**Background**

A rental group hires spraying drones to orchards and farms. Each customer brings a new operator, rough ground and little care, so the group needs an electric multirotor sprayer that folds for the road and survives this use. It expects to buy 2,000 a year.

**Goals**

- Carry 100 litres (100 kg) of liquid and spray at least 35 L/min. Droplet size is changed from the remote control, without changing parts.
- On one charge: fly out for one minute, empty the tank at full flow, and fly back for one minute.
- Reach 20 m/s.
- Land safely after any one rotor loses its drive.
- Sense obstacles all round and the ground below.
- One person folds and spreads it without tools. It must refuse to start with an arm unlocked.
- Two people separate the spraying equipment from the flying part without tools, so that a depot can swap either.

**Constraints**

- 52 V supply, to suit the depots' chargers.
- Mass ready to fly, without liquid: 77 kg.
- Spread, with rotors turning: within a pad 3.6 m square.
- Folded: within a trailer bay 1,650 mm long, 1,400 mm wide and 1,100 mm high.
- Spraying equipment at least 90 mm above the ground, to clear stubble.
- Manoeuvres and hard landings at 2 g with a full tank.
- Rotor bearings last 500 flying hours.
- Pesticide, liquid fertiliser, dust and sun; rinsed with a hose daily.
- Factory cost aim: €11,000 with one battery.

The designer's answer:

## What 100 litres asks of the rotors

The pieces add up to an estimated 88.5 kg, above the 77 kg asked. I work all loads at that mass: 188.5 kg at take-off, or 1,849 N. In hover each of eight rotors lifts 231 N. For gusts and climbing I take 1.6 times that, so an arm with two rotors lifts 739 N.

## Eight rotors on a 3.6 m pad

Losing one drive rules out four single rotors. Two layouts remain.

| Layout | Disc area | Ideal hover power | Arms to fold |
|---|---|---|---|
| Eight rotors in a ring, 1,054 mm each, filling 3.6 m | 7.0 m² | 19.2 kW | 8 |
| Four pairs, one rotor above the other, 1,575 mm | 7.8 m² | 18.2 kW | 4 |

Each pair counts as one disc here, which allows for the lower rotor standing in the upper one's wash. The gain is small. Four hinges and locks instead of eight settle it, for cost and for folding time. The axes stand on a 1,648 mm square, so the tips sweep 1,648 + 1,575 = 3,223 mm.

## Arms that fold sideways

Arms folding down, on pivots 49 mm below their axes, would hang their motor rims 700 − 49 − 515 − 84 = 52 mm above the floor, and one person would have to lift each arm to lock it. I fold them sideways on upright pivots. The front arms come to lie outside the rear ones. Folded, the drone measures about 1,272 × 1,476 mm.

Thrust bends the joint with 739 N × 0.515 m = 381 N m. The closed faces and the pivot carry this. From the face's upper edge to the lower lug is 63 mm, so the 10 mm pivot takes about 6.0 kN, or 77 MPa in shear. The lock keeps the faces together. An over-centre lever on two links presses the joint shut through disc springs with 1,350 N, 99 mm from the pivot: 134 N m. A sprung pin stands behind the shut lever, and a thumb screw with a dog point pins the folded arm.

A sensor that reads the lever is in series with a switch in the joint face, so a folded arm with its lever shut does not read as locked.

Arms and stubs are carbon tube, 60 × 2.5 mm. Beside the stub's flange the stress is 515 N m / 6,230 mm³ = 83 MPa. The 7 mm lead holes further out can raise it locally several times, which needs a test.

## A flying frame that lifts off its sprayer

Building tank and legs into the frame would save latches, but a contaminated tank would then ground the whole drone. So tank, pumps, booms and legs form one module. It hangs by two top rails from four latches, and one plug connects it. Taken at 125 kg full, it loads each latch with 125 × 9.81 × 2 / 4 = 613 N at 2 g, against 1,600 N. Even with its centre 100 mm behind theirs, each rear one takes 613 × (1 + 100 / 138) = 1,057 N, plus the push of the rubber pad that it squeezes. That push has to be measured; 543 N are left for it.

The frame is a ladder of four extruded beams in four extruded corner nodes. A large casting would have fewer joints, but it needs a costly die and must be replaced whole after a crash.

The battery hangs upright ahead of the tank's neck and lifts out upward. The legs rake 19° toward the middle, which leaves 34 mm to the lower rotor tips.

## Droplets without nozzles

Hydraulic nozzles need pressure and a change of tips. Four spinning discs set droplet size by speed. At 10 L/min and 6,500 rpm the 82 mm disc flings liquid off at 27.9 m/s: 0.167 kg/s × 27.9 m/s × 0.041 m = 0.19 N m.

| Axis | Needs | Has |
|---|---|---|
| Lift motor | 17 N m in hover, 29 at 1.6 times the thrust, 34 when its partner fails | 18 rated, 40 peak |
| Atomizer | 0.19 N m | 0.25 rated |
| Pump | about 0.10 N m (20 L/min at 1 bar, 35 % efficient, 9,000 rpm) | 0.2 rated |
| Arm lock | about 90 N m at 1.6 times the thrust: the faces press with 6.0 kN, up to 15 mm beside the pivot | 134 N m |

The lift motors drive directly; there is no gearbox to service. Forward flight at 20 m/s bends each shaft with an estimated 71 N m. Bearings 32 mm apart then carry 2.2 kN each. A 6004 (9.4 kN) lasts (9.4 / 2.2)³ = 78 million turns, or 830 h at 1,570 rpm.

## Materials and processes at 2,000 a year

| Pieces | Material | Process |
|---|---|---|
| Hinges, lock levers, blade hubs and clamps | aluminium 7075-T6; over-ageing to T73 isn't in the model yet | forged, machined |
| Motor bases and bells, leg sockets, boom brackets | aluminium 6061-T6 | forged, machined or drilled |
| Beams, nodes, rails, motor mounts | aluminium 6061-T6 | extruded, machined |
| Skids | aluminium 6061-T6 | bent tube |
| Controller cases | aluminium A380 | die-cast |
| Tray; pump brackets | aluminium 5052; stainless 304 | laser-cut, bent |
| Lock links | stainless 304 | stamped |
| Motor shafts, lock anvils | stainless 420 | turned, hardened |
| Covers | ASA | injection-moulded |
| Pumps, atomizers | PP-GF30, PPS-GF40 | injection-moulded |
| Tank | HDPE, 3 mm | rotomoulded |

Cost decides three of these. A rotomoulding tool is cheaper than a blow mould of this size. Two pairs of dies forge all eight pieces at the leg tops; those from one pair differ only in drilling. One extrusion gives all four nodes. Forgings and mouldings carry draft, so the seats of bearings and arm tubes are machined afterwards.

The tank is stiffened by shape: a flared sump, beads along the neck and rounded recess corners. At 2 g its sides bulge an estimated 12 mm.

Blades, motor windings and magnets, battery, speed controllers, radars, LiDAR, cameras, load cells, valves and latches are bought. The all-round radar stands in a tower that reaches above the upper rotors; another looks down.

## 520 amperes through a folding joint

Hover draws about 520 A. Two copper bars of 15 × 6 mm share this among four arms, each fed by two 25 mm² cores. Those of the rear arms run in the side beams, each in its own duct. All then pass through stub and hinge. A helix in each arm tube holds 90 mm of spare length; folding draws out 70. No fuse stands between pack and rotors except the pack's own, so a blown fuse cannot stop one rotor alone. But a short in one controller can blow it and stop all eight. The model has nothing against this yet; a way to cut off the shorted controller alone must be added before release. The boards are potted.

Hoses run from the pumps through a flow meter to the valves on the booms.

## Assembly and service

1. Hang the pumps on the tank; add the crossbars, then the skids with their rails, then the booms.
2. Join beams and nodes; bond in the stubs; fit boards, sensors and covers.
3. Lower the frame on the module, close the latches, plug in.
4. Pin on the arms and set each lock's force by its anvil.
5. Fit blades and battery.

The strainer comes out from below with the drain plug.

To part frame and sprayer, two people lift out the battery first, then pull the plug, open the latches and lift the frame off.

## Check against the brief

- **100 litres:** an estimated 100.7 to the brim, hardly any reserve; to be filled and measured.
- **35 L/min:** sized for 40; to be tested. Each pump's 7 mm outlet then runs at 333 cm³/s / 0.385 cm² = 8.7 m/s, which costs pressure; the loss up to the discs has to be worked out against the pump's 1 bar.
- **Droplet size by remote:** set by disc speed; to be tested. The sprayer's 21 A supply is sized for 6,500 rpm at full flow, so finer droplets need less flow.
- **One charge:** 8.7 Ah out, at most 21.7 spraying, 2.8 back and 1.6 for the sprayer make 34.8 of 41 Ah, without climbs; to be flown.
- **20 m/s, loss of one drive:** to be tested; loss by a short stays open, as the pack's fuse may blow. Hover uses 17 of 18 N m before the cables' mass is added, so hot days leave little; the torque that the motors can hold in heat has to be worked out.
- **Sensing:** sensors fitted; coverage to be tested.
- **Folding without tools:** no tools needed; one person's effort is to be tried.
- **Start blocked when unlocked:** sensors fitted; to be tested.
- **Tool-free separation:** latches and plug open by hand, but the lift by two people is missed. The empty sprayer's pieces add up to an estimated 15.5 kg. With its battery, but without its cables, the flying frame would weigh 88.5 − 15.5 = 73 kg, or 36.5 kg each, above the 25 kg usually allowed per person, so the battery (14.7 kg) comes out first. That leaves at least 58.3 kg, still 29 kg each. Once the frame has lost enough to bring the drone to 77 kg, 77 − 14.7 − 15.5 = 46.8 kg remain, or 23 kg each; both parts then have to be weighed and the lift tried.
- **52 V:** met by the pack, speed controllers, pumps and atomizers, all rated 52 V. Whether the pack's contacts fit the depots' chargers has to be asked.
- **77 kg:** missed, by an estimated 11.5 kg and the mass of cables and hoses, which the sum of the pieces leaves out; they have to be weighed and the loads worked again with them. Before release the flying frame's motors, arms and beams must lose this, with the torque kept and the strength checked again; how much each piece can give has to be worked out, and lighter ones may cost more. The model doesn't have this change yet: it still shows the heavier motors, arms and beams.
- **Pad:** met, 3,223 of 3,600 mm.
- **Trailer bay:** met, 1,476 × 1,272 × 969 mm in 1,650 × 1,400 × 1,100 mm. Motors lying side by side cost width.
- **Ground clearance:** met when empty, 143 − 40 = 103 mm under the pumps against 90. With the sag of a full tank about 97 remain, which isn't certain: the sag has to be measured, and the pumps must sit higher if it exceeds 13 mm.
- **2 g:** latches, tank, rails, legs and the arms, which then lift 925 N each, to be tested. The bulging tank leaves an estimated 16 mm to the rails.
- **500 h:** to be tested; 830 h calculated at constant top speed, before dust and rinsing.
- **Chemicals, dust, sun and rinsing:** to be tested.
- **€11,000:** not costed. The rotomoulded tank, shared dies, extruded frame and four arms serve it.

design.py (build123d, millimetres) builds the pieces and their assembly, and ends with product, the parts list, where each made piece names the folder of its shop programs. Part 1 of 6:

FILE: design.py
"""Agricultural sprayer drone: a folding coaxial octocopter on a 100 litre spray module. The nose points to -y."""
import math
from collections import defaultdict, namedtuple
from functools import cache

from build123d import *


# ---------------------------------------------------------------- layout
ROTOR_XY = 824  # rotor axes from the middle, along x and along y
ARM_Z = 700  # arm axes above the floor
ARM_ANGLE = 32  # of each arm from the x axis
ROTOR_R = 787.5
HINGE_AT = 515  # joint face of the fold hinge, inward from the rotor axis
NODE_AT = 707  # face of the frame's corner node, likewise
TUBE_D, TUBE_WALL = 60, 2.5
SOCKET_D = TUBE_D + 0.2  # with the glue gap
SIDE_TILT, UPPER_TILT, LOWER_TILT = 1.5, 1.5, 2.5  # both motors lean across the arm, and along it so that their blades part toward the fuselage
FRONT_BLADES, REAR_BLADES = 42, -33
ARM_FOLD, FRONT_STOW = 134, 112  # the front arms come to lie outside the rear ones; the pivots stand upright and do not lean
PITCH = {3: 0.5, 4: 0.7, 5: 0.8, 6: 1, 8: 1.25, 10: 1.5}
CLEAR = {3: 3.4, 4: 4.5, 5: 5.5, 6: 6.6, 8: 8.4}

# ---------------------------------------------------------------- motor: z = 0 on its mount, the propeller above
MOTOR_D = 168
BASE_FLOOR, BASE_RIM, BASE_VENTS = 5, 15, 36
SPIGOT_D, SPIGOT_H = 64, 3
FOOT_R, LEAD_SLOT = 40, 12  # four M6 screws, and the width of the phase leads' way
BEARING_D, BEARING_OD, BEARING_W, BEARING_RING = 20, 42, 12, 27  # 6004 with two seals and C3 play
BEARING_Z = (2, 34)
STATOR_D, STATOR_BORE, STATOR_Z, STATOR_H, SLOTS = 155, 112, 26, 16, 36
AIR_GAP, POLES = 0.7, 42
RING_BORE, RING_Z, RING_H = 163, 18, 34
BELL_Z, BELL_RIM, BELL_PAD, BELL_TOP, BELL_PILOT = 46, 54, 62, 65, 30
BELL_WEB, BELL_FILLET = 9, 3  # under the hub's pad, where the propeller's flap moment passes to the shaft
FAN_BORE, FAN_H, FAN_T, FAN_VANES, FAN_SCREW_R = 144, 9.5, 2, 24, 76.5
FAN_WEB = 1.5  # closes the upper ring round the hub, so that the fan draws its air through the windings
SHAFT_WASHER = 4
SHAFT_FLATS, FLATS_Z = 16, 57  # two flats key the shaft to the bell, by which it is held while its screw is tightened to 20 N m
HUB_T, HUB_TOP, HUB_BOSS, HUB_SCREW = 8, 77, 37, (21, 13)
HUB_FILLET = 3  # at the roots of the hub's bosses, under the fan cover
PIVOT_R, ROOT_W, ROOT_T, ROOT_L = 50, 40, 16, 34
SLEEVE_D, BLADE_WASHER = 12, 1
WAVE_T, WAVE_GAP, WAVE_FREE, WAVE_WELL = 0.35, 1.2, 1.7, 24.5  # a wave washer, sunk in the hub, gives the folding blade its friction with 120 N: strip, fitted and free height, and its well
ROOT_PLAY = 0.06  # of the root between hub and clamp, set by graded washers; their faces take the flap moment long before the bore binds
ROOT_GAP = ROOT_T + 2 * BLADE_WASHER + ROOT_PLAY
HUB_SEAT, CLAMP_SEAT = 3.5, 1.5  # the sleeve is seated in both, so that its screw carries no shear
SLEEVE_H = HUB_SEAT + ROOT_GAP + CLAMP_SEAT
CLAMP_T, STOP_AT, STOP_D, STOP_H = 6, (18, 19), 14, 9
BLADE_FOLD = 103
# from the pivot: station, chord, thickness, camber, pitch angle, leading edge ahead of the pivot line and above the root's middle
BLADE_ROWS = [(ROOT_L - 2, 38, 14, 0, 0, 19, 0), (62, 52, 12, 1, 6, 23, 1.5), (100, 78, 11, 2.5, 11, 29, 5), (140, 102, 11, 3.5, 17, 35, 6), (190, 110, 10.5, 4, 17, 37, 6),
              (300, 99, 9.5, 3.5, 14, 34, 5), (480, 75, 7, 2.5, 10, 26, 3), (670, 48, 4, 1.5, 7.5, 14, 1), (ROTOR_R - PIVOT_R, 20, 2, 0.5, 7, -6, 0)]

# ---------------------------------------------------------------- arm: x outward from the rotor axis, y toward the side it folds to
MOUNT_H, MOUNT_IN, MOUNT_OUT, MOUNT_SIDE, MOUNT_WALL = 100, 52, 42, 50, 2.5
MOUNT_WINDOW = (-4, 34, 46)  # middle along x, length, height: the cables' way
CAP_DEPTH, CAP_SCREW_Z = 20, 32
STRIP_AT, STRIP_T = (26, 3 - MOUNT_SIDE, 0), 3
FLANGE_T, FLANGE_SCREW, SOCKET_L = 9, (29, 35), 69
TUBE_STOP = 6  # shoulder under a tube's end
ESC_AT, ESC_L, ESC_H, ESC_Y, ESC_DEPTH, ESC_FIN, ESC_FINS = 196, 148, 112, 38, 32, 14, 13
ESC_SCREW, ESC_BOARD_SCREW, ESC_BOARD_Z = (68.5, 50.5), 52, 23
CORE_D, PHASE_D, CAN_D = 10, 7, 4  # a supply core of 25 mm2, a phase lead of 16 mm2, and the throttle lead
PHASE_PITCH, PHASE_PORT = 7.4, 16  # three leads lie side by side in the motor, and in a triangle in the controller
ESC_PORTS = ((-29, PHASE_PORT), (-11.5, CORE_D), (0, CAN_D), (11.5, CORE_D), (29, PHASE_PORT))  # height and size of each
SADDLE_AT, SADDLE_L, SADDLE_SCREW = 181, 118, (45, 38)
GASKET_T, FOAM_T = 2, 3  # foam gaskets, squeezed and free

# ---------------------------------------------------------------- fold hinge: x = 0 on the joint face
HINGE_L, HINGE_FLANGE, HINGE_PIVOT, LUG_R, STOP_HORN = 80, 15, 49, 12, 18.5
TONGUE, FORK = (14, 26), (27.1, 39.9)  # heights of the moving and the fixed lugs
NECK_D, NECK_L, COLLAR_SCREW = 65, 22, 43
LOCK_W, LOCK_Y, LOCK_TOP, LEDGE, LOCK_LUG = 33.6, -50, -61, 13.5, 25
LINK_PIN, LEVER_PIN, LINK_T, LINK_W = -14, 46, 3, 18
ANVIL_FLATS, ANVIL_T, ANVIL_SET = 18, 2.5, 1  # the pad under the lever's nose screws this far in or out of its guide, to set the lever's force
ANVIL_D, ANVIL_FLANGE, ANVIL_STEM = 20, 2, 9.95  # the sprung guide
SPRING_H, ANVIL_LIFT, ANVIL_WELL = 5, 1, (16, 6.5)  # four disc springs, 6.2 high when free, close the joint with 1350 N
ANVIL_L = LEDGE + SPRING_H - ANVIL_WELL[1] + ANVIL_LIFT  # the stem stands out of the well's floor, so that the anvil's jam nut is tightened on it and leaves the springs free
ANVIL_WASHER, ANVIL_NUT = 1, 3.2
ANVIL_STUD = ANVIL_SET + ANVIL_FLANGE + ANVIL_L + ANVIL_WASHER + ANVIL_NUT + 0.3
STOW_X, STOW_BOSS, STOW_THREAD, STOW_DOG = 20, 34, (10, 13), (8, 8)  # thumb screw whose hard dog point pins a folded arm: sizes and lengths
SAFETY_AT, SAFETY_EAR = (0, -20), 16  # the sprung pin behind the shut lever, from the links' middle line
TUBE_SCREW_AT, MOUTH_R = 30, 3  # two screws clock each sleeve on its tube; the mouths are rounded
LINER_BORE, LINER_FLANGE = 46, 1.5  # the cables slide on a nylon liner in each mouth, whose flange lies under the end of the tube
LOCK_EYE, LOCK_PIN_L = 8, 40  # links, lever and lug turn on shoulder screws in reamed holes
MAGNET_SEAT = (6.1, 3.2)
NOSE_R, OVER_CENTRE = 5, 1.2  # the lever's nose lies this far past dead centre
LEVER_OPEN, LINK_OPEN = 70, 25  # enough to free the arm
LEVER_SWING, LINK_SWING = 161, 105
ARM_SENSOR_AT, ARM_SENSOR_L, ARM_SENSOR_GAP = (27.5, -27.5), 25, 0.5  # a reed switch in the fixed joint face reads a magnet in the moving one, in series with the lever's sensor

# ---------------------------------------------------------------- centre frame
BEAM_W, BEAM_H, BEAM_WALL, BEAM_FLANGE = 25, 76, 2, 4
SIDE_X, SIDE_END, CROSS_Y, CROSS_END = 217.5, 384, 467.5, 152  # middles and ends of the beams
TAB_OUT, TAB_IN, BEAM_SCREW_Z, FORK_PLAY = 4, 8, 27, 0.3
CRUSH_SLEEVE = (5.3, 8.94, BEAM_W + FORK_PLAY)  # bore, outside and length: screws through hollow sections clamp on these
SIDE_SCREWS, CROSS_SCREWS = (344, 372), (112, 142)
SIDE_PIN, CROSS_PIN = sum(SIDE_SCREWS) / 2, sum(CROSS_SCREWS) / 2
FRAME_PIN = (8, 40)
NODE_DEPTH, NODE_W, STUB_FLANGE_T, STUB_SCREW = 56, 78, 10, 29.5
NODE_BORE, STUB_STOP = 65, 3  # the stub is bonded over its whole depth in a sleeve that goes through both walls of the node
NODE_LID_T, NODE_LID_SCREWS = 1, ((-4.5, -23), (-4.5, 23), (-52.5, 23))  # a plate covers the node above and below
POST_AT, POST_D, POST_H = (165, 452), 56, 52
BEAM_SLOT = (300, 56, 38)  # place, length and height of the cables' way
DUCT, DUCT_WALL, DUCT_Z, DUCT_END = (20, 14), 1, 13, 248  # two plastic ducts in each side beam carry all leads past the battery's catch, one core in each
LATCH_Y, LATCH_Z, LATCH_SCREWS, LATCH_EARS, CATCH_Z, CATCH_SCREW = 138, 677, (23, 54), 19, 641, (11, 13)
LATCH_WALL, BOARD_WALL, PAD_T, PAD_GAP = 6, 5, 4, 3  # tapped walls; the rubber pads that the latches squeeze, free and fitted
DOWEL_Y, CONNECTOR_AT = 90, (186, 300)
BOARD_SIZE, BOARD_PEG, BOARD_SCREW, BOARD_T = (180, 68), (85, 12, 3.2, 2.6), (98.5, 27), 1.6  # a board, the holes and pegs that locate it in its tray, and the tray's screws
POT_WALL, POT_RIM, POT_EAR, BOARD_Z = 2, 17, 3, 5  # each board lies in a tray under potting resin
BOARD_TOP = BOARD_Z + BOARD_T
BAR_SIZE, BAR_Z, BAR_SCREW, PLUG_X = (160, 15, 6), 11, 15, (48, 69)
BAR_TOP = BOARD_TOP + BAR_SIZE[2]
TERMINAL_SIZE = (46, 15, 12)  # a copper block on each bar stands out of the resin; the battery's socket is bolted to both from the battery's side
TERMINAL_TOP, POWER_LEVEL = BAR_TOP + TERMINAL_SIZE[2], BAR_TOP + 3
JWPF = {2: (7.4, 8.6), 3: (9.4, 8.8), 4: (11.4, 8.8), 6: (13.2, 10.2), 8: (13, 12.2)}  # sealed JST JWPF sockets, by their poles
POWER_PLUGS = {"supply trunk": (-60, 26, 8), "lock trunk": (-76, 26, 6), "rear radar": (76, -26, 4), "flight supply": (80, 26, 4),
               **{f"{end} {side} arm": (s * x, -26, 6) for end, x in (("front", 60), ("rear", 45)) for side, s in (("left", 1), ("right", -1))}}  # place and poles
PAYLOAD_PADS = (-76, -26)
SIGNAL_PLUGS = {**{name: (-x, y, poles) for name, (x, y, poles) in POWER_PLUGS.items() if "trunk" in name}, "flight module": (-39, 22, 8), "radar": (14, 8, 4), "battery data": (-62, 26, 4)}
TRAY_W, TRAY_T, TRAY_FRONT, TRAY_BACK, TRAY_LIP = 160, 3, -566, -350, 22
ROD_AT, ROD_EAR = (110, -361), 11  # the rod antennas hang on ears of the tray, about 65 outside the lower rotors' discs
FLIGHT_SCREW, SOCKET_SCREW, TRAY_SCREW = (42, -535), (25, -400), 60
BATTERY_W, BATTERY_Y, BATTERY_Z, GUIDE_Y = 344, (-336, -194), (526, 800), -237
SHIELD_T, SHIELD_H, SHIELD_R, SHIELD_GAP = 2, 56, 14, 4  # a wall round the front of the pack keeps it off the cables
SHIELD_X, SHIELD_Y = BATTERY_W / 2 + SHIELD_GAP, BATTERY_Y[0] - SHIELD_GAP
COVER_WALL, COVER_RIM, ROOF_END, ROOF_W = 2.5, 484, -392, 130
FACE_SCREW, CHEEK_SCREW, SCOOP_SCREW = (60, 649), (165, 668), (114, 686)  # the last only beside the LiDAR
RIM_X = 188  # the flanges of the nose, on the corner nodes
TOWER_Y, TOWER_Z, TOWER_W, TOWER_H, TOWER_CAP, DECK_DRAFT = -452, 786, 113, 150, 31, 0.6
RADAR_SCREW, TOWER_SCREW, CAMERA_Z = 40, 18, 15
POD_Y, POD_TOP, POD_SCREW = -556, 630, (25, 622)
LIDAR_AT, LIDAR_SCREW = (-143, -546, 701), 18
NOSE_FACETS = [((43, -600, 716), (-43, -600, 716), (0, -586, 648)),  # face
               ((78, -586, 648), (-78, -586, 648), (0, -572, 610)),  # chin
               ((43, -600, 716), (-43, -600, 716), (0, -532, 775)),  # brow
               ((84, -532, 775), (-84, -532, 775), (0, -512, 785.4)),
               ((43, -600, 716), (84, -532, 775), (176, -510, 738)),  # temple
               ((43, -600, 716), (78, -586, 648), (176, -510, 738)),  # cheek
               ((78, -586, 648), (178, -521, 652), (134, -521, 628)),  # jaw
               ((78, -586, 648), (56, -572, 610), (134, -521, 628)),
               ((0, TOWER_Y, TOWER_Z), (1, TOWER_Y, TOWER_Z), (0, TOWER_Y + 100, TOWER_Z + 100 * math.tan(math.radians(DECK_DRAFT)))),  # deck
               ((70, -512, 785), (176, -510, 738), (176, -410, 741)),  # shoulder
               ((176, -510, 738), (178, -521, 652), (181, -421, 652)),  # side
               ((178, -521, 652), (134, -521, 628), (134, -421, 624)),
               ((134, -521, 628), (56, -572, 610), (56, -472, 606)),
               ((56, -572, 610), (-56, -572, 610), (0, -472, 607))]
TAIL_FACETS = [((60, 572, 720), (-60, 572, 720), (0, 562, 650)), ((60, 572, 720), (-60, 572, 720), (0, 530, 758)), ((60, 572, 720), (90, 562, 650), (176, 520, 738)),
               ((0, 530, 758), (1, 530, 758), (0, 430, 762)), ((110, 530, 758), (176, 520, 738), (176, 420, 742)), ((176, 520, 738), (178, 520, 652), (181, 420, 652)),
               ((0, 562, 650), (1, 562, 650), (0, 462, 646))]

# ---------------------------------------------------------------- landing gear
LEG_D, LEG_WALL, LEG_Y, LEG_L, SKID_R = 35, 2, 400, 647, 70
LEG_SPLAY, LEG_RAKE = 12.6, 19  # the rake keeps the legs 34 clear of the lower rotors' tips
FOOT_X, GUARD_T, GUARD_ARC, GUARD_FLAT, GUARD_SCREWS, GUARD_PULL = 358, 3, 55, 45, (28, 46), 22
BAR_D, BAR_WALL, BAR_AT, BAR_END = 28, 2.5, 403, 247  # crossbar: its place along the leg, and its ends
GAP = 0.3  # of each half of a clamp from the middle plane
TEE_BOLTS, TEE_BAR_BOLT, SOCKET_BOLT, SOCKET_EARS = (-38, 38), 60, -38, ((-26.5, -52), (26.5, -52))
SOCKET_DEPTH, RAIL_H = 22.5, 39
RAIL_PORT_X, RAIL_PORT_Z, RAIL_BOSS = 8, (-10, 7), 4.5  # four screws hold each end of a rail against the latch's twist
CELL_X, CELL_SCREW, CELL_PIN = 123, (23.5, 22), 24
CARRIER_T, CARRIER_BOLT, LAMP_SCREW, LAMP_Z, HUB_Z = 3, 9, 30, -50, -67
SPRAY_BOARD, HUB_BOX_SCREW = (110, 60), (49.5, 24.5)
SPRAY_PEG = (*HUB_BOX_SCREW, 6.4, 6.1)
TRUNK_PADS = (-50, 12)
HUB_PLUGS = {"flow meter": (-22, -23, 4), "ground radar": (22, -23, 4), "lamp": (11, -9.5, 2), "full level": (0, -9.5, 3),
             **{f"{side} {name}": (s * x, y, poles) for side, s in (("left", 1), ("right", -1)) for name, x, y, poles in
                (("pump", 37, -23.5, 6), ("level", 6, -23, 3), ("boom", 46, -9.5, 8), ("valves", 33, -9, 2), ("rear cell", 22, -9.5, 3), ("front cell", 38, 23.5, 3))}}

# ---------------------------------------------------------------- tank and pumps
TANK_WALL, TANK_SEAM, TANK_DRAFT, TANK_TOP, TANK_FLOOR, FILLER_D = 3, 20, 1, 752, 167, 150
TANK_END, LOBE_Y, RECESS_Y, NECK_Y = 235, 246, 206, (-186, 420)
SUMP_BLEND = 20  # the sump hangs from the belly on this flare
RECESS_R = 25  # the recess's upright corners
NECK_X, BEAD_Z, BEAD_FLOOR, BEAD_DEPTH, BEAD_FLANK = 182, 610, 14, 15, 35  # a bead stiffens each side of the neck
LEVEL_AT, DIMPLE_Z = (15, -125, 226), 250
BOSS_D, BOSS_T, BOSS_PILOT, BOSS_AT, SPOT_D = 18, 2, 12, (78, 50, 188.2), 20  # spin-welded bosses with inserts, and the spot faces of the four that carry the pumps
OUTLET_D, OUTLET_FLANGE, OUTLET_Z = 30, 42, TANK_FLOOR + 0.5  # the spin-welded outlet, into which the tee plugs
CELL_STEM, CELL_CUSHION, CELL_SHIM = 16, 4, 3  # rubber flanges take the tank's growth, and shims chosen from 0 to 6 its moulding tolerance
PUMP_Z, PUMP_X, PUMP_FLANGE, PUMP_BOLT_R = 143, 80, 80, 34.5
PORT_D, PORT_PITCH, TEE_END, TEE_UP, TEE_DOWN = 27, 2, 39, 21.4, 20  # M27 x 2 ports
SEAL_BORE = 22  # takes the O-ring on a pump's inlet

# ---------------------------------------------------------------- booms: x outward from the pivot
BOOM_X, BOOM_AT, BOOM_D, BOOM_FROM, BOOM_TO, BOOM_FOLD = 381, 318, 20, 42, 387, 90
LUG_H, LUG_BOLTS, KNUCKLE_WALL, KNUCKLE_BOLTS = 38, (-32, -52), 17, (52, 68)
ATOMIZERS = (((243, -98), 12), ((508, -19), 7))  # top of each, and its cant
HOLDER_DEPTH, SPIGOT_OD, SPIGOT_BOLT, VALVE_NECK = 17, 24, 14, 14
VALVES = (((197, -63), -90), ((414, -15), 0))  # where each one's neck leaves its holder
BOOM_BOLTS = (196, 345)
BODY_AF, BODY_H, NECK_H, LID_T, LID_SCREW_R, FEED_R, FEED_Z = 60, 58, 70, 3, 35, 21.5, -46
DISC_D, DISC_Z, DISC_RIBS = 82, -83, 30


# ================================================================ features
CUT = Mode.SUBTRACT
FRONT = Plane.XZ  # sketch x, z; its normal points to -y
ACROSS = Plane.YZ  # sketch y, z; its normal points to +x
SIDES, PHASES = (-1, 1), (-1, 0, 1)
QUARTERS = [(a, b) for a in SIDES for b in SIDES]
Drilled = namedtuple("Drilled", "at along d depth tap thread pitch reamed sink", defaults=(0, 0, 0, False, 0))


def tapped(at, along, size, thread, pitch=None):
    """A tapped hole, drilled three pitches deeper than its thread."""
    pitch = pitch or PITCH[size]
    return Drilled(at, along, round(size - pitch + 0.01, 1), thread + 3 * pitch, size, thread, pitch)


def reamed(at, along, d, depth):
    return Drilled(at, along, d, depth, reamed=True)


def slope(angle):
    return math.tan(math.radians(angle))


def polar(r, angle):
    return r * math.cos(math.radians(angle)), r * math.sin(math.radians(angle))


def around(r, count, start=0):
    return [polar(r, start + 360 * k / count) for k in range(count)]


def corners(x, y):
    return [(a * x, b * y) for a, b in QUARTERS]


def both_y(*half):
    """An outline that is symmetric about the x axis, from its upper half."""
    return [*half, *[(p[0], -p[1], *p[2:]) for p in reversed(half) if p[1]]]


def both_x(*half):
    return [*half, *[(-p[0], *p[1:]) for p in reversed(half) if p[0]]]


def outline(points, r=0):
    """A polygon with rounded corners; a third number gives a corner its own radius."""
    if sum(p[0] * q[1] - p[1] * q[0] for p, q in zip(points, [*points[1:], points[0]])) < 0:
        points = points[::-1]
    face = Face(Wire.make_polygon([(*p[:2], 0) for p in points]))
    for p in points:
        if radius := p[2] if len(p) > 2 else r:
            face = face.fillet_2d(radius, [face.vertices().sort_by_distance((*p[:2], 0))[0]])
    return face


def inset(points, by):
    """The corners of a polygon whose sides are moved inward."""
    turn = math.copysign(1, sum(p[0] * q[1] - p[1] * q[0] for p, q in zip(points, [*points[1:], points[0]])))
    moved = []
    for a, b, c in zip([points[-1], *points], points, [*points[1:], points[0]]):
        m, n = (Vector(p[1] - q[1], q[0] - p[0]).normalized() * turn for p, q in ((a, b), (b, c)))
        step = (m + n) * (by / (1 + m.dot(n)))
        moved.append((b[0] + step.X, b[1] + step.Y))
    return moved


def oblong(w, h, r=0, at=(0, 0)):
    return outline([(at[0] + a * w / 2, at[1] + b * h / 2) for a, b in ((-1, -1), (1, -1), (1, 1), (-1, 1))], r)


def hexagon(flats):
    return outline(around(flats / math.sqrt(3), 6))


def octagon(flats, r):
    return outline(around(flats / 2 / math.cos(math.pi / 8), 8, 22.5), r)


def disc(d, at=(0, 0)):
    return Face(Wire.make_circle(d / 2, Plane((*at, 0))))


def slot(a, b, w):
    with BuildSketch() as sketch:
        SlotCenterPoint(((a[0] + b[0]) / 2, (a[1] + b[1]) / 2), b, w)
    return sketch.face()


def pad(sketch, z0, z1, draft=0, mode=Mode.ADD, on=Plane.XY):
    """Extrudes a sketch on a plane from z0 to z1; draft narrows it toward z1."""
    solids = [Solid.extrude(face, (0, 0, abs(z1 - z0))) for face in sketch.faces()]
    if draft:
        solids = [s.draft(s.faces().sort_by(Axis.Z)[1:-1], Plane.XY, draft) for s in solids]
    return add([on.location * Pos(0, 0, z0) * (s if z1 > z0 else s.mirror(Plane.XY)) for s in solids], mode=mode)


def pegs(spots, d, z0, z1, draft=0, mode=Mode.ADD, on=Plane.XY):
    """Round bosses or holes, d across at z0; draft narrows them toward z1."""
    h, solids = abs(z1 - z0), []
    for x, y in spots:
        foot = Plane((x, y, z0), x_dir=(1, 0, 0), z_dir=(0, 0, z1 - z0))
        solids.append(on.location * (Solid.make_cone(d / 2, d / 2 - h * slope(draft), h, foot) if draft else Solid.make_cylinder(d / 2, h, foot)))
    return add(solids, mode=mode)


def peg(d, z0, z1, draft=0, mode=Mode.ADD, on=Plane.XY):
    return pegs([(0, 0)], d, z0, z1, draft, mode, on)


def turned(points, r=0, mode=Mode.ADD, on=Plane.XY):
    """Revolves an outline of (radius, height) about the plane's normal."""
    return add(on.location * Solid.revolve(Plane.XZ * outline(points, r), 360, Axis.Z), mode=mode)


def block(x, y, z, r=0, mode=Mode.ADD):
    """A box between two values on each axis, with rounded edges."""
    box = Solid.make_box(*(abs(b - a) for a, b in (x, y, z)), Plane((min(x), min(y), min(z))))
    return add(box.fillet(r, box.edges()) if r else box, mode=mode)


def stepped(levels, mode=Mode.ADD, on=Plane.XY):
    """A ruled loft through sketches at their heights."""
    return add(on.location * Solid.make_loft([Pos(0, 0, z) * face.outer_wire() for z, face in levels], ruled=True), mode=mode)


def pattern(feature, count, mode=Mode.ADD, start=0):
    return add([Rot(0, 0, start + 360 * k / count) * s for k in range(count) for s in feature.solids()], mode=mode)


def drill(holes):
    """Cuts drilled, reamed and tapped holes; threads are plain, at the major diameter."""
    tools = []
    for h in holes:
        mouth = [(h.tap / 2, 0), (h.tap / 2, h.thread), (h.d / 2, h.thread)] if h.tap else [(h.sink / 2, 0), (h.d / 2, (h.sink - h.d) / 2)] if h.sink else [(h.d / 2, 0)]
        tools += turned([(0, 0), *mouth, (h.d / 2, h.depth), (0, h.depth + 0.3 * h.d)], mode=Mode.PRIVATE, on=Plane(h.at, z_dir=h.along)).solids()
    add(tools, mode=CUT)


def faceted(facets, inside, wall=0, r=0):
    """A convex body, symmetric about x = 0, bounded by planes through three points each; r rounds its edges, and wall moves its skin inward."""
    body = Solid.make_box(2400, 2400, 2400, Plane(Vector(inside) - (1200, 1200, 1200)))
    for facet in facets:
        for side in SIDES:
            a, b, c = (Vector(side * x, y, z) for x, y, z in facet)
            normal = (b - a).cross(c - a).normalized()
            normal *= math.copysign(1, normal.dot(a - inside))
            if side < 0 or abs(normal.X) > 1e-9:
                body = body.split(Plane(a - normal * r, z_dir=normal), Keep.BOTTOM)
    return body.offset_3d([], r - wall)


# ================================================================ motor and propeller
BASE_HOLES = [Drilled((x, y, BASE_FLOOR), (0, 0, -1), CLEAR[6], 8) for x, y in around(FOOT_R, 4, 45)]
BASE_TOP = BEARING_Z[1] + BEARING_W
BASE_SEAT = STATOR_BORE - 0.06  # bonded
BASE_THROAT, BEARING_SEAT = 37, BEARING_OD - 0.025  # N7, tight up to 70 C; the throat's shoulders locate both outer rings


def lead_slot(w):
    return slot((-PHASE_PITCH, 0), (PHASE_PITCH, 0), w)


@cache
def motor_base_forging():
    with BuildPart() as base:
        turned([(17.5, 24), (18, 14.5), (20, 13.4), (20.5, -0.6), (27, -0.6), (27.3, -3.6), (32.5, -3.6), (32.7, -0.6), (62, -0.6), (81, 3), (83, 6),
                (82.7, BASE_RIM), (80, BASE_RIM), (79.5, 7, 1.5), (62, 3.6), (58.6, 3.6, 1.5), (57.8, STATOR_Z + 0.5), (56.8, STATOR_Z + 0.5),
                (56.4, STATOR_Z + STATOR_H), (53.6, STATOR_Z + STATOR_H), (52.4, BASE_FLOOR, 1.5), (26, BASE_FLOOR, 1.5), (24.8, BASE_TOP), (20.5, BASE_TOP), (20, 34.6), (18, 33.5)])
        rib = pad(oblong(30, 3.6, at=(39, 0)), 3, 26, 2, Mode.PRIVATE)
        add([Rot(0, 0, a) * rib for a in (0, 90, 180)])
        pattern(pad(oblong(10, 6, at=(82, 0)), BASE_RIM + 1, 9.5, 4, Mode.PRIVATE), BASE_VENTS, CUT, 5)  # air inlets
        pad(Pos(0, -FOOT_R) * lead_slot(LEAD_SLOT), BASE_FLOOR + 1, -2, 4, CUT)
    return base.part


def make_motor_base():
    with BuildPart() as base:
        add(motor_base_forging())
        spigot = SPIGOT_D / 2 - 0.03
        turned([(26, -5), (26, -SPIGOT_H), (spigot - 0.5, -SPIGOT_H), (spigot, 0.5 - SPIGOT_H), (spigot, 0), (70, 0), (70, -5)], mode=CUT)  # foot
        top, seat = STATOR_Z + STATOR_H, BASE_SEAT / 2
        turned([(60, STATOR_Z), (seat, STATOR_Z), (seat, top - 0.6), (seat - 1, top + 0.4), (60, top + 0.4)], mode=CUT)  # stator seat
        r, low, high = BEARING_SEAT / 2, BEARING_Z[0] + BEARING_W, BEARING_Z[1]
        turned([(0, -1), (r + 0.9, -1), (r, -0.1), (r, low), (BASE_THROAT / 2, low), (BASE_THROAT / 2, high), (r, high), (r, BASE_TOP - 0.5),
                (r + 1, BASE_TOP + 0.5), (0, BASE_TOP + 0.5)], mode=CUT)  # bearing seats
        drill(BASE_HOLES)
    return base.part


SHAFT_HEAD, SHAFT_STEP, SHAFT_TOP = (26, 3), FLATS_Z - 0.5, BELL_TOP - 1
SHAFT_HOLE = tapped((0, 0, SHAFT_TOP), (0, 0, -1), 8, 17)


def make_motor_shaft():
    with BuildPart() as shaft:
        r, head, z = BEARING_D / 2, SHAFT_HEAD[0] / 2, BEARING_Z[0]
        turned([(0, z - SHAFT_HEAD[1]), (head, z - SHAFT_HEAD[1]), (head, z), (r, z), (r, SHAFT_TOP - 1), (r - 0.6, SHAFT_TOP), (0, SHAFT_TOP)])
        for s in SIDES:
            block((-r, r), (s * SHAFT_FLATS / 2, s * head), (SHAFT_STEP, SHAFT_TOP), mode=CUT)
        drill([SHAFT_HOLE])
    return shaft.part


SPACER_BORE, SPACER_D, SPACER_H = BEARING_D + 0.2, 25, BEARING_Z[1] - BEARING_Z[0] - BEARING_W


def make_bearing_spacer():
    with BuildPart() as spacer:
        r = SPACER_BORE / 2
        turned([(r, 0), (SPACER_D / 2, 0), (SPACER_D / 2, SPACER_H), (r + 0.5, SPACER_H), (r, SPACER_H - 0.5)])
    return spacer.part


BELL_SEAT, BELL_BORE, BELL_FLATS = RING_BORE - 0.06, BEARING_D + 0.03, SHAFT_FLATS + 0.1
BELL_HOLES = [*[tapped((x, y, BELL_PAD), (0, 0, -1), 5, 15) for x, y in corners(*HUB_SCREW)],
              *[tapped((x, y, BELL_RIM), (0, 0, -1), 3, 10) for x, y in around(FAN_SCREW_R, 3, 90)]]


@cache
def motor_bell_forging():
    with BuildPart() as bell:
        web = BELL_PAD - BELL_WEB
        turned([(7, 60), (7.3, FLATS_Z - 0.6), (9, FLATS_Z - 0.8), (9.5, BELL_Z - 0.6), (13.2, BELL_Z - 0.6), (13.7, web, BELL_FILLET), (27.7, web, 1.5), (28, 50), (77, 50, 1), (77.4, BELL_Z + 1.5), (81.9, BELL_Z + 1.5), (82.1, 51.4),
                (84.6, 51.4), (84.4, BELL_RIM), (33.5, BELL_RIM, 1.5), (33, BELL_PAD + 0.6), (15.7, BELL_PAD + 0.6), (15.5, BELL_TOP + 0.6), (7.4, BELL_TOP + 0.6)])
        pegs(corners(*HUB_SCREW), 11.5, 58, 50, 5)
        pegs(around(FAN_SCREW_R, 3, 90), 8, 51, BELL_Z + 1.5, 4)
        pattern(pad(outline(both_y((36, 8.5), (63, 24), (68, 0)), 4), BELL_RIM + 1, 49, 5, Mode.PRIVATE), 6, CUT)  # cooling windows; a key reaches the foot screws through them
    return bell.part


def bell_keyhole():
    return (disc(BELL_BORE) & oblong(2 * BELL_BORE, BELL_FLATS)).face()


def make_motor_bell():
    with BuildPart() as bell:
        add(motor_bell_forging())
        seat, rim, pilot, bore, flat = BELL_SEAT / 2, RING_Z + RING_H, BELL_PILOT / 2 - 0.03, BELL_BORE / 2, SHAFT_FLATS / 2
        turned([(seat - 1, BELL_Z + 1), (seat, BELL_Z + 2), (seat, rim), (MOTOR_D / 2, rim), (MOTOR_D / 2, 56), (88, 56), (88, BELL_Z + 1)], mode=CUT)
        turned([(0, 44), (15, 44), (15, BELL_Z), (bore + 0.5, BELL_Z), (bore, BELL_Z + 0.5), (bore, FLATS_Z), (flat + 0.5, FLATS_Z), (flat, FLATS_Z + 0.5), (flat, BELL_TOP),
                (pilot - 0.5, BELL_TOP), (pilot, BELL_TOP - 0.5), (pilot, BELL_PAD), (36, BELL_PAD), (36, 68), (0, 68)], mode=CUT)
        pad(bell_keyhole(), FLATS_Z, BELL_TOP, mode=CUT)
        drill(BELL_HOLES)
    return bell.part


def make_rotor_ring():
    with BuildPart() as ring:
        a, b = RING_BORE / 2, MOTOR_D / 2
        turned([(a, 0), (b, 0), (b, RING_H), (a + 0.5, RING_H), (a, RING_H - 0.5)])
    return ring.part


@cache
def make_fan_ring():
    with BuildPart() as ring:
        under = FAN_H - FAN_T
        turned([(FAN_BORE / 2, under), (MOTOR_D / 2, under), (MOTOR_D / 2 - 0.06, FAN_H), (FAN_BORE / 2 + 0.1, FAN_H)])
        pattern(pad(oblong(10.4, 2.4, at=(78.3, 0)), under, 0, 1.5, Mode.PRIVATE), FAN_VANES)
        pegs(around(FAN_SCREW_R, 3, 90), 7.6, under, 0, 1.5)
        pegs(around(FAN_SCREW_R, 3, 90), CLEAR[3] + 0.6, FAN_H, 0, 0.6, CUT)
    return ring.part


PIVOTS = [(s * PIVOT_R, 0) for s in SIDES]
HUB_H = HUB_TOP - BELL_PAD
WAVE_FLOOR, SEAT_LEAD = HUB_H + ROOT_PLAY - WAVE_GAP, 0.3
HUB_HOLES = [*[Drilled((x, y, HUB_T), (0, 0, -1), CLEAR[5] + 0.3, HUB_T + 1) for x, y in corners(*HUB_SCREW)], *[tapped((x, y, HUB_H), (0, 0, -1), 8, HUB_H + 2.5) for x, y in PIVOTS]]
FORGE_STOCK = 1


def make_fan_cover():
    with BuildPart() as cover:
        add(make_fan_ring())
        peg(FAN_BORE + 1, FAN_H - FAN_T, FAN_H)
        peg(FAN_BORE, FAN_H - FAN_T, FAN_H - FAN_WEB, 45, CUT)
        for spots, d in ((PIVOTS, HUB_BOSS + 1), (corners(*HUB_SCREW), CAP_HEAD[5][0]), ([(0, 0)], CAP_HEAD[8][0])):  # clear of the bosses' fillets and the screw heads
            pegs(spots, d + 1, FAN_H, FAN_H - FAN_WEB, 1, CUT)
    return cover.part


@cache
def blade_hub_forging():
    with BuildPart() as hub:
        plate = outline(both_y((-70, 18, 17), (0, 25, 60), (70, 18, 17)))
        r, foot, top = HUB_BOSS / 2, HUB_BOSS / 2 + 2 * HUB_FILLET, HUB_H + FORGE_STOCK
        for x, y in PIVOTS:
            turned([(0, 0), (foot, 0), (foot, HUB_T), (r, HUB_T, HUB_FILLET), (r - (top - HUB_T) * slope(4), top), (0, top)], on=Plane((x, y, 0)))
        pad(plate, -FORGE_STOCK, HUB_T, 4)
        pad(plate, -FORGE_STOCK, top, 4, Mode.INTERSECT)  # the fillets run out in the plate's sides
    return hub.part


def sleeve_seats(mouth, floor):
    pegs(PIVOTS, SLEEVE_D, mouth, floor, mode=CUT)
    pegs(PIVOTS, SLEEVE_D + 2 * SEAT_LEAD, mouth, mouth + math.copysign(SEAT_LEAD, floor - mouth), 45, CUT)


def make_blade_hub():
    with BuildPart() as hub:
        add(blade_hub_forging())
        block((-80, 80), (-40, 40), (0, HUB_H), mode=Mode.INTERSECT)
        turned([(0, 0), (BELL_PILOT / 2 + 0.5, 0), (BELL_PILOT / 2, 0.5), (BELL_PILOT / 2, HUB_H), (0, HUB_H)], mode=CUT)
        pegs(PIVOTS, WAVE_WELL, HUB_H, WAVE_FLOOR, mode=CUT)
        sleeve_seats(WAVE_FLOOR, HUB_H - HUB_SEAT)
        drill(HUB_HOLES)
    return hub.part


CLAMP_HOLES = [Drilled((x, y, -1), (0, 0, 1), CLEAR[8], CLAMP_T + 2) for x, y in PIVOTS]


@cache
def blade_clamp_forging():
    with BuildPart() as clamp:
        pad(outline(both_y((-73, 20, 19), (0, 33, 60), (73, 20, 19))), 1, CLAMP_T, 5)
        pegs(PIVOTS, 37, 1, -FORGE_STOCK, 5)
        pegs(corners(*STOP_AT), STOP_D, 1, -STOP_H, 3)  # the folded blades stop on these
        peg(30, CLAMP_T, CLAMP_T - 2, 30, CUT)
    return clamp.part


def make_blade_clamp():
    with BuildPart() as clamp:
        add(blade_clamp_forging())
        pegs(PIVOTS, 40, 0, -2, mode=CUT)
        sleeve_seats(0, CLAMP_SEAT)
        drill(CLAMP_HOLES)
    return clamp.part


BLADE_SLEEVE = (8.2, SLEEVE_D - 0.03, SLEEVE_H)


def pivot_sleeve(bore, outside, length):
    with BuildPart() as sleeve:
        turned([(bore / 2, 0), (outside / 2, 0), (outside / 2, length - 0.4), (outside / 2 - 0.4, length), (bore / 2, length)])
    return sleeve.part


def make_blade_sleeve():
    return pivot_sleeve(*BLADE_SLEEVE)


@cache
def blade_sections():
    """Upper and lower curve of each section, from the leading edge back, for the blade that turns anticlockwise seen from above."""
    steps = [(1 - math.cos(math.pi * k / 10)) / 2 for k in range(11)]
    rows, sections = [BLADE_ROWS[0]], []
    for before, a, b, after in zip([BLADE_ROWS[0], *BLADE_ROWS], BLADE_ROWS, BLADE_ROWS[1:], [*BLADE_ROWS[2:], BLADE_ROWS[-1]]):
        span = b[0] - a[0]
        for t in (1 / 3, 2 / 3, 1):  # smooth curves through the rows
            rows.append([(1 + 2 * t) * (1 - t) ** 2 * p + t * t * (3 - 2 * t) * q + span * t * (1 - t) * ((1 - t) * (q - o) / (b[0] - before[0]) - t * (r - p) / (after[0] - a[0]))
                         for o, p, q, r in zip(before, a, b, after)])
    for x, chord, thick, camber, pitch, ahead, above in rows:
        back, down = polar(chord, pitch)
        curves = [[Vector(x, ahead - back * s, above - down * s + 4 * camber * s * (1 - s) + side * thick * 1.2 * (s * (1 - s)) ** 0.5 * (1 - 0.38 * s)) for s in steps] for side in (1, -1)]
        sections.append([Edge.make_spline(curve, parameters=list(range(11))) for curve in curves])
    return sections


@cache
def make_blade():
    """Carbon skins and spar on a foam core, with a solid, faced root round a bonded metal bush."""
    with BuildPart() as blade:
        add(Solid.make_loft([Wire(section) for section in blade_sections()], ruled=True))
        for side in SIDES:
            pad(outline(both_y((-ROOT_W / 2, ROOT_W / 2, 19), (ROOT_L, ROOT_W / 2, 2))), 0, side * ROOT_T / 2, 2)
        peg(SLEEVE_D + 0.1, -ROOT_T / 2, ROOT_T / 2, mode=CUT)
    return blade.part


def make_left_blade():
    with BuildPart() as blade:
        add(mirror(make_blade(), Plane.XZ, mode=Mode.PRIVATE))
    return blade.part


# ================================================================ arm
def motor_seat(end, hand):
    """Where a motor stands on the mount: end 1 is the mount's +z end; hand 1 has that end up."""
    inward = UPPER_TILT if end == hand else LOWER_TILT
    return Pos(0, 0, end * MOUNT_H / 2) * Rot(-end * SIDE_TILT, end * inward, 0) * Rot(0, 90 - 90 * end, 0)


def mount_section():
    skin = both_y((-MOUNT_IN, 39), (-34, MOUNT_SIDE), (18, MOUNT_SIDE), (20, MOUNT_SIDE - 3), (32, MOUNT_SIDE - 3), (MOUNT_OUT, 42))
    with BuildSketch() as room:
        add(outline(inset(skin, MOUNT_WALL)))
        for x, y in around(FOOT_R, 4, 45):
            add(slot((0.97 * x, 0.97 * y), (1.35 * x, 1.35 * y), 16), mode=CUT)  # screw columns
        for side in SIDES:
            add(oblong(24, 22, at=(-MOUNT_IN, side * 34)), mode=CUT)
        add(oblong(12, 12, at=(MOUNT_OUT, 0)), mode=CUT)
    with BuildSketch() as section:
        add(outline(skin, 1.5))
        add(room.faces().sort_by(SortBy.AREA)[-1], mode=CUT)
    return section.sketch


MOUNT_CABLE_D = 42
MOUNT_FLANGE_HOLES = [tapped((-MOUNT_IN, y, z), (1, 0, 0), 6, 13) for y, z in corners(*FLANGE_SCREW)]
MOUNT_CAP_HOLES = [tapped((MOUNT_OUT, 0, s * CAP_SCREW_Z), (-1, 0, 0), 4, 8) for s in SIDES] + [tapped(STRIP_AT, (0, 1, 0), 4, 8)]
SEAT_HOLES = [tapped((x, y, 0), (0, 0, -1), 6, 13) for x, y in around(FOOT_R, 4, 45)]


def moved(holes, place):
    return [h._replace(at=tuple((place * Pos(h.at)).position), along=tuple((place * Pos(h.along)).position - place.position)) for h in holes]


def make_motor_mount(hand=1):
    with BuildPart() as mount:
        pad(mount_section(), -MOUNT_H / 2 - 8, MOUNT_H / 2 + 8)
        for end in SIDES:
            seat = Plane(motor_seat(end, hand))
            turned([(0, -SPIGOT_H - 0.5), (SPIGOT_D / 2, -SPIGOT_H - 0.5), (SPIGOT_D / 2, -0.5), (SPIGOT_D / 2 + 0.5, 0), (90, 0), (90, 20), (0, 20)], mode=CUT, on=seat)
            drill(moved(SEAT_HOLES, seat.location))
        peg(MOUNT_CABLE_D, -MOUNT_IN, -MOUNT_IN + MOUNT_WALL + 1, mode=CUT, on=ACROSS)
        pad(oblong(*MOUNT_WINDOW[1:], 10, (MOUNT_WINDOW[0], 0)), -MOUNT_SIDE, MOUNT_WALL + 1 - MOUNT_SIDE, mode=CUT, on=FRONT)
        drill(MOUNT_FLANGE_HOLES + MOUNT_CAP_HOLES)
    return mount.part


def make_left_motor_mount():
    return make_motor_mount(-1)


def make_mount_cap():
    rim = both_y((-40, 30), (-38, 44), (38, 44), (40, 30))
    crown = both_y((-33, 16), (-12, 38), (12, 38), (33, 16))
    spots = [(0, s * CAP_SCREW_Z) for s in SIDES]
    with BuildPart() as cap:
        stepped([(0, outline(rim, 3)), (7, outline(inset(rim, 0.3), 3)), (CAP_DEPTH, outline(crown, 3))])
        stepped([(0, outline(inset(rim, 2), 1.5)), (6.5, outline(inset(rim, 2.3), 1.5)), (CAP_DEPTH - 2, outline(inset(crown, 1.4), 1.5))], CUT)
        pegs(spots, 12, 0, CAP_DEPTH - 1, -1)
        pegs(spots, 8.4, 2, CAP_DEPTH, -1, CUT)
        pegs(spots, CLEAR[4] + 0.1, 2, 0, 1, CUT)
    return cap.part


def make_rub_strip():
    with BuildPart() as strip:
        pad(oblong(10, 50, 2), 0, STRIP_T, 2)
        peg(CLEAR[4] + 0.1, STRIP_T, 0, 1, CUT)
    return strip.part


def tube_screws(r, z, draft, thread):
    """Two opposite screws, square on drafted flats, whose tips go through the tube's wall."""
    inward, down = polar(1, draft)
    return [tapped((s * r, 0, z), (-s * inward, 0, -down), 5, thread) for s in SIDES]


def tube_screw_place(hole):
    """Where such a screw crosses the tube's wall."""
    return hole.at[2] + (math.hypot(*hole.at[:2]) - (TUBE_D - TUBE_WALL) / 2) * hole.along[2]


SOCKET_HOLES = [Drilled((x, y, -FORGE_STOCK), (0, 0, 1), CLEAR[6], FLANGE_T + 2) for x, y in corners(*FLANGE_SCREW)]
SOCKET_PADS, PAD_DRAFT = 74.6, 3  # for two screws that end within the tube's wall and leave its bore to the cables
SOCKET_TUBE_SCREWS = moved(tube_screws(SOCKET_PADS / 2 - (TUBE_SCREW_AT - FLANGE_T) * slope(PAD_DRAFT), TUBE_SCREW_AT, PAD_DRAFT, 8.5), Rot(0, 0, 90))
CABLE_BORE = 52


def pierced(length, on=Plane.XY):
    """The hollows that a forging's dies sink from both ends of a sleeve."""
    peg(CABLE_BORE - 3, -FORGE_STOCK, 20, 5, CUT, on)
    peg(SOCKET_D - 4, length, 26, 5, CUT, on)


def tube_seat(length, stop=TUBE_STOP):
    """The machined cable bore through the joint face, and the bore that takes a carbon tube."""
    turned([(0, -3), (CABLE_BORE / 2, -3), (CABLE_BORE / 2, stop), (SOCKET_D / 2, stop), (SOCKET_D / 2, length - 0.6), (SOCKET_D / 2 + 0.6, length), (0, length)], mode=CUT)


@cache
def tube_socket_forging():
    with BuildPart() as socket:
        pad(oblong(76, 88, 9), -FORGE_STOCK, FLANGE_T, 3)
        turned([(0, FLANGE_T), (36.5, FLANGE_T), (35.4, 38), (34.6, 39), (33.4, SOCKET_L), (0, SOCKET_L)])
        pad(oblong(16, SOCKET_PADS), FLANGE_T, TUBE_SCREW_AT + 6, PAD_DRAFT)
        pierced(SOCKET_L)
    return socket.part


def make_tube_socket():
    with BuildPart() as socket:
        add(tube_socket_forging())
        block((-50, 50), (-50, 50), (-3, 0), mode=CUT)
        tube_seat(SOCKET_L)
        drill(SOCKET_HOLES + SOCKET_TUBE_SCREWS)
    return socket.part


SADDLE_GAP, SADDLE_T, SADDLE_EAR = 0.75, 2, 3
SADDLE_HOLES = [Drilled((x, -SADDLE_GAP - SADDLE_EAR, z), (0, 1, 0), CLEAR[5], 5) for x, z in corners(*SADDLE_SCREW)]
SADDLE_VENTS, VENT_W = [((x - 9, s * 49.5), (x + 9, s * 56.5)) for x in (-33, -11, 11, 33) for s in SIDES], 5
SADDLE_SLITS = [((-32, s * 19), (32, s * 19)) for s in SIDES]


def saddle_section():
    with BuildSketch() as section:
        Circle(TUBE_D / 2 + SADDLE_T)
        add(oblong(80, 80, at=(40 - SADDLE_GAP, 0)), mode=CUT)
        ear = -SADDLE_GAP - SADDLE_EAR
        for s in SIDES:
            add(outline([(ear, s * 28), (ear, s * 45.5, 2), (26, s * 62.5, 0.5), (27, s * 60.7, 0.5), (-SADDLE_GAP, s * 44.8), (-SADDLE_GAP, s * 28)]))
        Circle(TUBE_D / 2, mode=CUT)
    return section.sketch


def make_controller_saddle():
    with BuildPart() as saddle:
        pad(saddle_section(), -SADDLE_L / 2, SADDLE_L / 2, on=ACROSS)
        for a, b in SADDLE_VENTS + SADDLE_SLITS:
            pad(slot(a, b, VENT_W), 35, -28, mode=CUT, on=FRONT)
        drill(SADDLE_HOLES)
    return saddle.part

ESC_PLATE = 3
ESC_BASE_HOLES = [*[tapped((x + ESC_AT - SADDLE_AT, SADDLE_GAP, z), (0, 1, 0), 5, 10) for x, z in corners(*SADDLE_SCREW)],
                  *[Drilled((x, ESC_Y - ESC_PLATE, z), (0, 1, 0), CLEAR[4], 5) for x, z in corners(*ESC_SCREW)]]


def controller_base_section():
    with BuildSketch() as section:
        Circle(TUBE_D / 2 + SADDLE_T)
        add(oblong(80, 80, at=(SADDLE_GAP - 40, 0)), mode=CUT)
        add(oblong(7, 87, 0.5, (SADDLE_GAP + 3.5, 0)))
        add(oblong(ESC_PLATE, ESC_H, 0.5, (ESC_Y - ESC_PLATE / 2, 0)))
        for s in SIDES:
            add(oblong(22, 2, at=(25, s * 26)))
        Circle(TUBE_D / 2, mode=CUT)
    return section.sketch


def make_controller_base():
    with BuildPart() as base:
        pad(controller_base_section(), -ESC_L / 2, ESC_L / 2, on=ACROSS)
        drill(ESC_BASE_HOLES)
    return base.part


ESC_WALL, ESC_PORT_Z, ESC_CORNER, ESC_STOP, ESC_EAR, ESC_STOCK = 2.5, 17, 9.5, 7, 4.5, 0.5
ESC_SEAT = (122, 98, 10)  # the milled part of the floor, under both heat spreaders
ESC_CASE_HOLES = [tapped((x, y, -GASKET_T), (0, 0, 1), 4, GASKET_T + ESC_EAR + 2) for x, y in corners(*ESC_SCREW)]
ESC_FLOOR_HOLES = [tapped((x, y, ESC_DEPTH - ESC_WALL), (0, 0, 1), 3, 6) for x, y in corners(ESC_BOARD_SCREW, ESC_BOARD_Z)]
ESC_PORT_HOLES = [Drilled((ESC_L / 2, y, ESC_PORT_Z), (-1, 0, 0), d + 2, 5) for y, d in ESC_PORTS]


def case_outline(wall):
    """The case's outside, or with a wall the room in it; it goes round the four screws."""
    x, y = ESC_L / 2 - wall, ESC_H / 2 - wall
    corner = [(x, y - ESC_CORNER, 5 - wall), (x - ESC_CORNER, y - ESC_CORNER, 3.5 + wall), (x - ESC_CORNER, y, 5 - wall)]
    return outline(both_y(*corner, *[(-a, b, r) for a, b, r in reversed(corner)]))


@cache
def controller_case_casting():
    with BuildPart() as case:
        pad(oblong(ESC_L, ESC_H, 7), 0, ESC_EAR, 2)
        pad(case_outline(0), 0, ESC_DEPTH, 2)
        pegs(corners(*ESC_SCREW), ESC_STOP, 0, -GASKET_T, 5)  # the screws clamp on these, and the gasket runs inside them
        room = pad(case_outline(ESC_WALL), 0, ESC_DEPTH - ESC_WALL - ESC_STOCK, 2, Mode.PRIVATE).solid()
        add(room.fillet(1.5, room.edges().group_by(Axis.Z)[-1]), mode=CUT)
        for k in range(ESC_FINS):
            x = ESC_BOARD_SCREW / 5 * (k - ESC_FINS // 2)
            with BuildSketch(mode=Mode.PRIVATE) as fin:
                add(oblong(3, ESC_H - (14 if 0 < k < ESC_FINS - 1 else 28), 1.2, (x, 0)))
                if math.isclose(abs(x), ESC_BOARD_SCREW):
                    add([disc(7, (x, s * ESC_BOARD_Z)) for s in SIDES])
                    fillet([v for v in fin.vertices() if abs(abs(v.X - x) - 1.5) < 1e-6 and abs(v.Y) < ESC_BOARD_Z + 5], 1.5)
            pad(fin.sketch, ESC_DEPTH, ESC_DEPTH + ESC_FIN, 2.6)
        fillet([e for e in case.edges().filter_by_position(Axis.Z, ESC_DEPTH - 0.01, ESC_DEPTH + 0.01) if abs(e.center().X) < ESC_L / 2 - 6 and abs(e.center().Y) < ESC_H / 2 - 5], 1)
    return case.part


def make_controller_case():
    with BuildPart() as case:
        add(controller_case_casting())
        pad(oblong(*ESC_SEAT), 0, ESC_DEPTH - ESC_WALL, mode=CUT)
        drill(ESC_CASE_HOLES + ESC_FLOOR_HOLES + ESC_PORT_HOLES)
    return case.part


def make_controller_gasket():
    x, y = ESC_L / 2 - 4, ESC_H / 2 - 4
    with BuildPart() as gasket:
        pad(oblong(ESC_L, ESC_H, 7), 0, FOAM_T)
        corner = [(x, y - ESC_CORNER), (x - ESC_CORNER, y - ESC_CORNER), (x - ESC_CORNER, y)]
        pad(outline(both_y(*corner, *[(-a, b) for a, b in reversed(corner)]), 3), 0, FOAM_T, mode=CUT)
        pegs(corners(*ESC_SCREW), ESC_STOP, 0, FOAM_T, mode=CUT)
    return gasket.part


HINGE_FLATS, HINGE_DRAFT = 70, 1.8
TONGUE_RIM = ((3.5, 18.2), (10.1, 15.5), (15.2, 10.6))  # two flats, which face the thumb screw at the two stowed angles


@cache
def hinge_forging(lugs, tip, lock):
    """A hinge half with its sleeve along +z: pivot lugs at +y, between the given distances from the middle and tip past the pivot, and a lock block of that length at -y."""
    parting, neck = -FORGE_STOCK, HINGE_L - NECK_L - 1
    with BuildPart() as half:
        pad(outline(both_x((24, -40), (43, -20), (43, 22), (42, 36)), 4), parting, HINGE_FLANGE, 3)
        pad(octagon(HINGE_FLATS, 0), HINGE_FLANGE, neck, HINGE_DRAFT)
        peg(67.2, neck, HINGE_L, 1.6)
        forked = lugs == FORK
        w, low, high = lugs[1] - lugs[0] + 3.4, 9 if forked else 21, HINGE_PIVOT + tip
        with BuildSketch(mode=Mode.PRIVATE) as eye:
            with BuildLine():
                Polyline((high, parting), (HINGE_PIVOT - LUG_R, parting), (HINGE_PIVOT - LUG_R + 0.3, -4))
                ThreePointArc((HINGE_PIVOT - LUG_R + 0.3, -4), (HINGE_PIVOT, -LUG_R - 0.4), (HINGE_PIVOT + 9, -8.5))
                Line((HINGE_PIVOT + 9, -8.5), (high, parting))
            make_face()
        for s in SIDES:
            for y in (-13,) if forked else (-13, 13):  # ribs above and below
                stepped([(HINGE_FLANGE - 1, oblong(13.4, 8, 2, (s * 35, y))), (42, oblong(12, 6, 2, (s * 34.5, y))), (56, oblong(5, 5, 2, (s * 28.6, y)))])
            if forked:
                stepped([(HINGE_FLANGE - 1, oblong(12, 21, 0, (s * 22, 21))), (38, oblong(8, 12, 0, (s * 23.5, 19)))])  # web between lug and sleeve
                pad(oblong(18, 34, 2, (s * STOW_X, HINGE_PIVOT - 9)), parting, STOW_BOSS, 2)  # for the thumb screw
            x = s * sum(lugs) / 2
            foot = (x, (low + high) / 2)
            rim = [(z, oblong(w - 0.1 * (z - parting), HINGE_PIVOT + y - low, 0, (x, (low + HINGE_PIVOT + y) / 2))) for z, y in (((13, 10),) if forked else TONGUE_RIM)]
            stepped([(parting, oblong(w, high - low, 0, foot)), *rim, (46, oblong(5, 4, 0, (s * (lugs[0] + 2), low + 5)))])
            add(pad(oblong(w, 60, at=(x, HINGE_PIVOT)), parting, -15, 3, Mode.PRIVATE) & pad(eye.sketch, -50, 50, 0, Mode.PRIVATE, ACROSS))
        pad(oblong(LOCK_W + 4, 36, 3, (0, LOCK_TOP + 18)), parting, lock, 3)
        pierced(HINGE_L)
    return half.part


FLANK_CUTTER, FACE_TO, LUG_DEPTH = 10, 36.8, 19
LOCK_FLANK_Y, LUG_FLANK_Y = -40, 36
LINER_SEAT, LINER_D = TUBE_STOP - LINER_FLANGE, TUBE_D - 0.4
STOP_CUT = ((15.5, 80), (15.5, 40.4), (12, 40.4))  # the cutter's path that clears the tongue's way and leaves the face that stops the fold


def flanks(x, y0, y1, depth):
    """What an end mill takes off beside a lug, at x on both sides."""
    for s in SIDES:
        pad(slot((s * x, y0), (s * x, y1), FLANK_CUTTER), -15, depth, mode=CUT)


def hinge_faces(lock):
    block((-50, 50), (-70, FACE_TO), (-15, 0), mode=CUT)
    flanks((LOCK_W + FLANK_CUTTER) / 2, -70, LOCK_FLANK_Y, lock + 2)
    tube_seat(HINGE_L, LINER_SEAT)
    fillet(edges().filter_by(GeomType.CIRCLE).filter_by(lambda e: abs(e.radius - CABLE_BORE / 2) < 1e-6).sort_by(Axis.Z)[0], MOUTH_R)


def make_hinge_liner():
    r, seat, rim = LINER_BORE / 2, CABLE_BORE / 2 - 0.15, LINER_D / 2
    with BuildPart() as liner:
        turned([(r, LINER_SEAT), (r + 0.1, 0.3, 2.5), (seat - 0.1, 0.3), (seat, LINER_SEAT), (rim, LINER_SEAT), (rim - 0.05, TUBE_STOP), (r + 0.05, TUBE_STOP, 1.2)])
    return liner.part


HINGE_SCREWS = tube_screws(HINGE_FLATS / 2 - (TUBE_SCREW_AT - HINGE_FLANGE) * slope(HINGE_DRAFT), TUBE_SCREW_AT, HINGE_DRAFT, 7)
STOW_HOLES = [reamed((s * STOW_X, HINGE_PIVOT + 18.2 * y, 18.2 * z), (0, -y, -z), STOW_DOG[0], 7.5) for s, fold in ((1, ARM_FOLD), (-1, FRONT_STOW)) for z, y in [polar(1, 180 - fold)]]
ARM_MAGNET_HOLE = Drilled((-ARM_SENSOR_AT[0], ARM_SENSOR_AT[1], 0), (0, 0, 1), *MAGNET_SEAT)
OUTER_HINGE_HOLES = [reamed((TONGUE[1], HINGE_PIVOT, 0), (-1, 0, 0), 12, 2 * TONGUE[1] + 2), *STOW_HOLES,
                     reamed((0, LOCK_Y, ANVIL_WELL[1]), (0, 0, 1), 10, LEDGE - ANVIL_WELL[1] + 2), ARM_MAGNET_HOLE, *HINGE_SCREWS]
INNER_HINGE_HOLES = [reamed((FORK[1], HINGE_PIVOT, 0), (-1, 0, 0), 10, 2 * FORK[1] + 2), reamed((LOCK_W / 2, LOCK_Y, -LINK_PIN), (-1, 0, 0), LOCK_EYE, LOCK_W + 2),
                     tapped((0, -42, LOCK_LUG), (0, 0, -1), 3, 6), tapped((*ARM_SENSOR_AT, 0), (0, 0, 1), 5, HINGE_FLANGE + 1.5, 0.5), *HINGE_SCREWS]
NECK_SLIT, SLIT_L, LEDGE_FROM = 5, 19, -37


def make_outer_hinge():
    with BuildPart() as half:
        add(hinge_forging(TONGUE, STOP_HORN, HINGE_FLANGE + FORGE_STOCK))  # the lugs' horns end the fold
        hinge_faces(LEDGE)
        flanks(TONGUE[1] + FLANK_CUTTER / 2, 80, LUG_FLANK_Y, LUG_DEPTH)
        block((-32, 32), (-70, LEDGE_FROM), (LEDGE, LEDGE + 3), mode=CUT)  # seat of the disc springs
        pegs([(0, LOCK_Y)], ANVIL_WELL[0], 0, ANVIL_WELL[1], mode=CUT)
        turned([(NECK_D / 2, HINGE_L - NECK_L), (40, HINGE_L - NECK_L), (40, HINGE_L), (NECK_D / 2, HINGE_L)], mode=CUT)
        block((-40, 40), (-NECK_SLIT / 2, NECK_SLIT / 2), (HINGE_L - SLIT_L, HINGE_L), mode=CUT)
        drill(OUTER_HINGE_HOLES)
    return half.part


STOW_THREADS = [tapped((s * STOW_X, HINGE_PIVOT, STOW_BOSS), (0, 0, -1), STOW_THREAD[0], STOW_BOSS - LUG_DEPTH + 3) for s in SIDES]
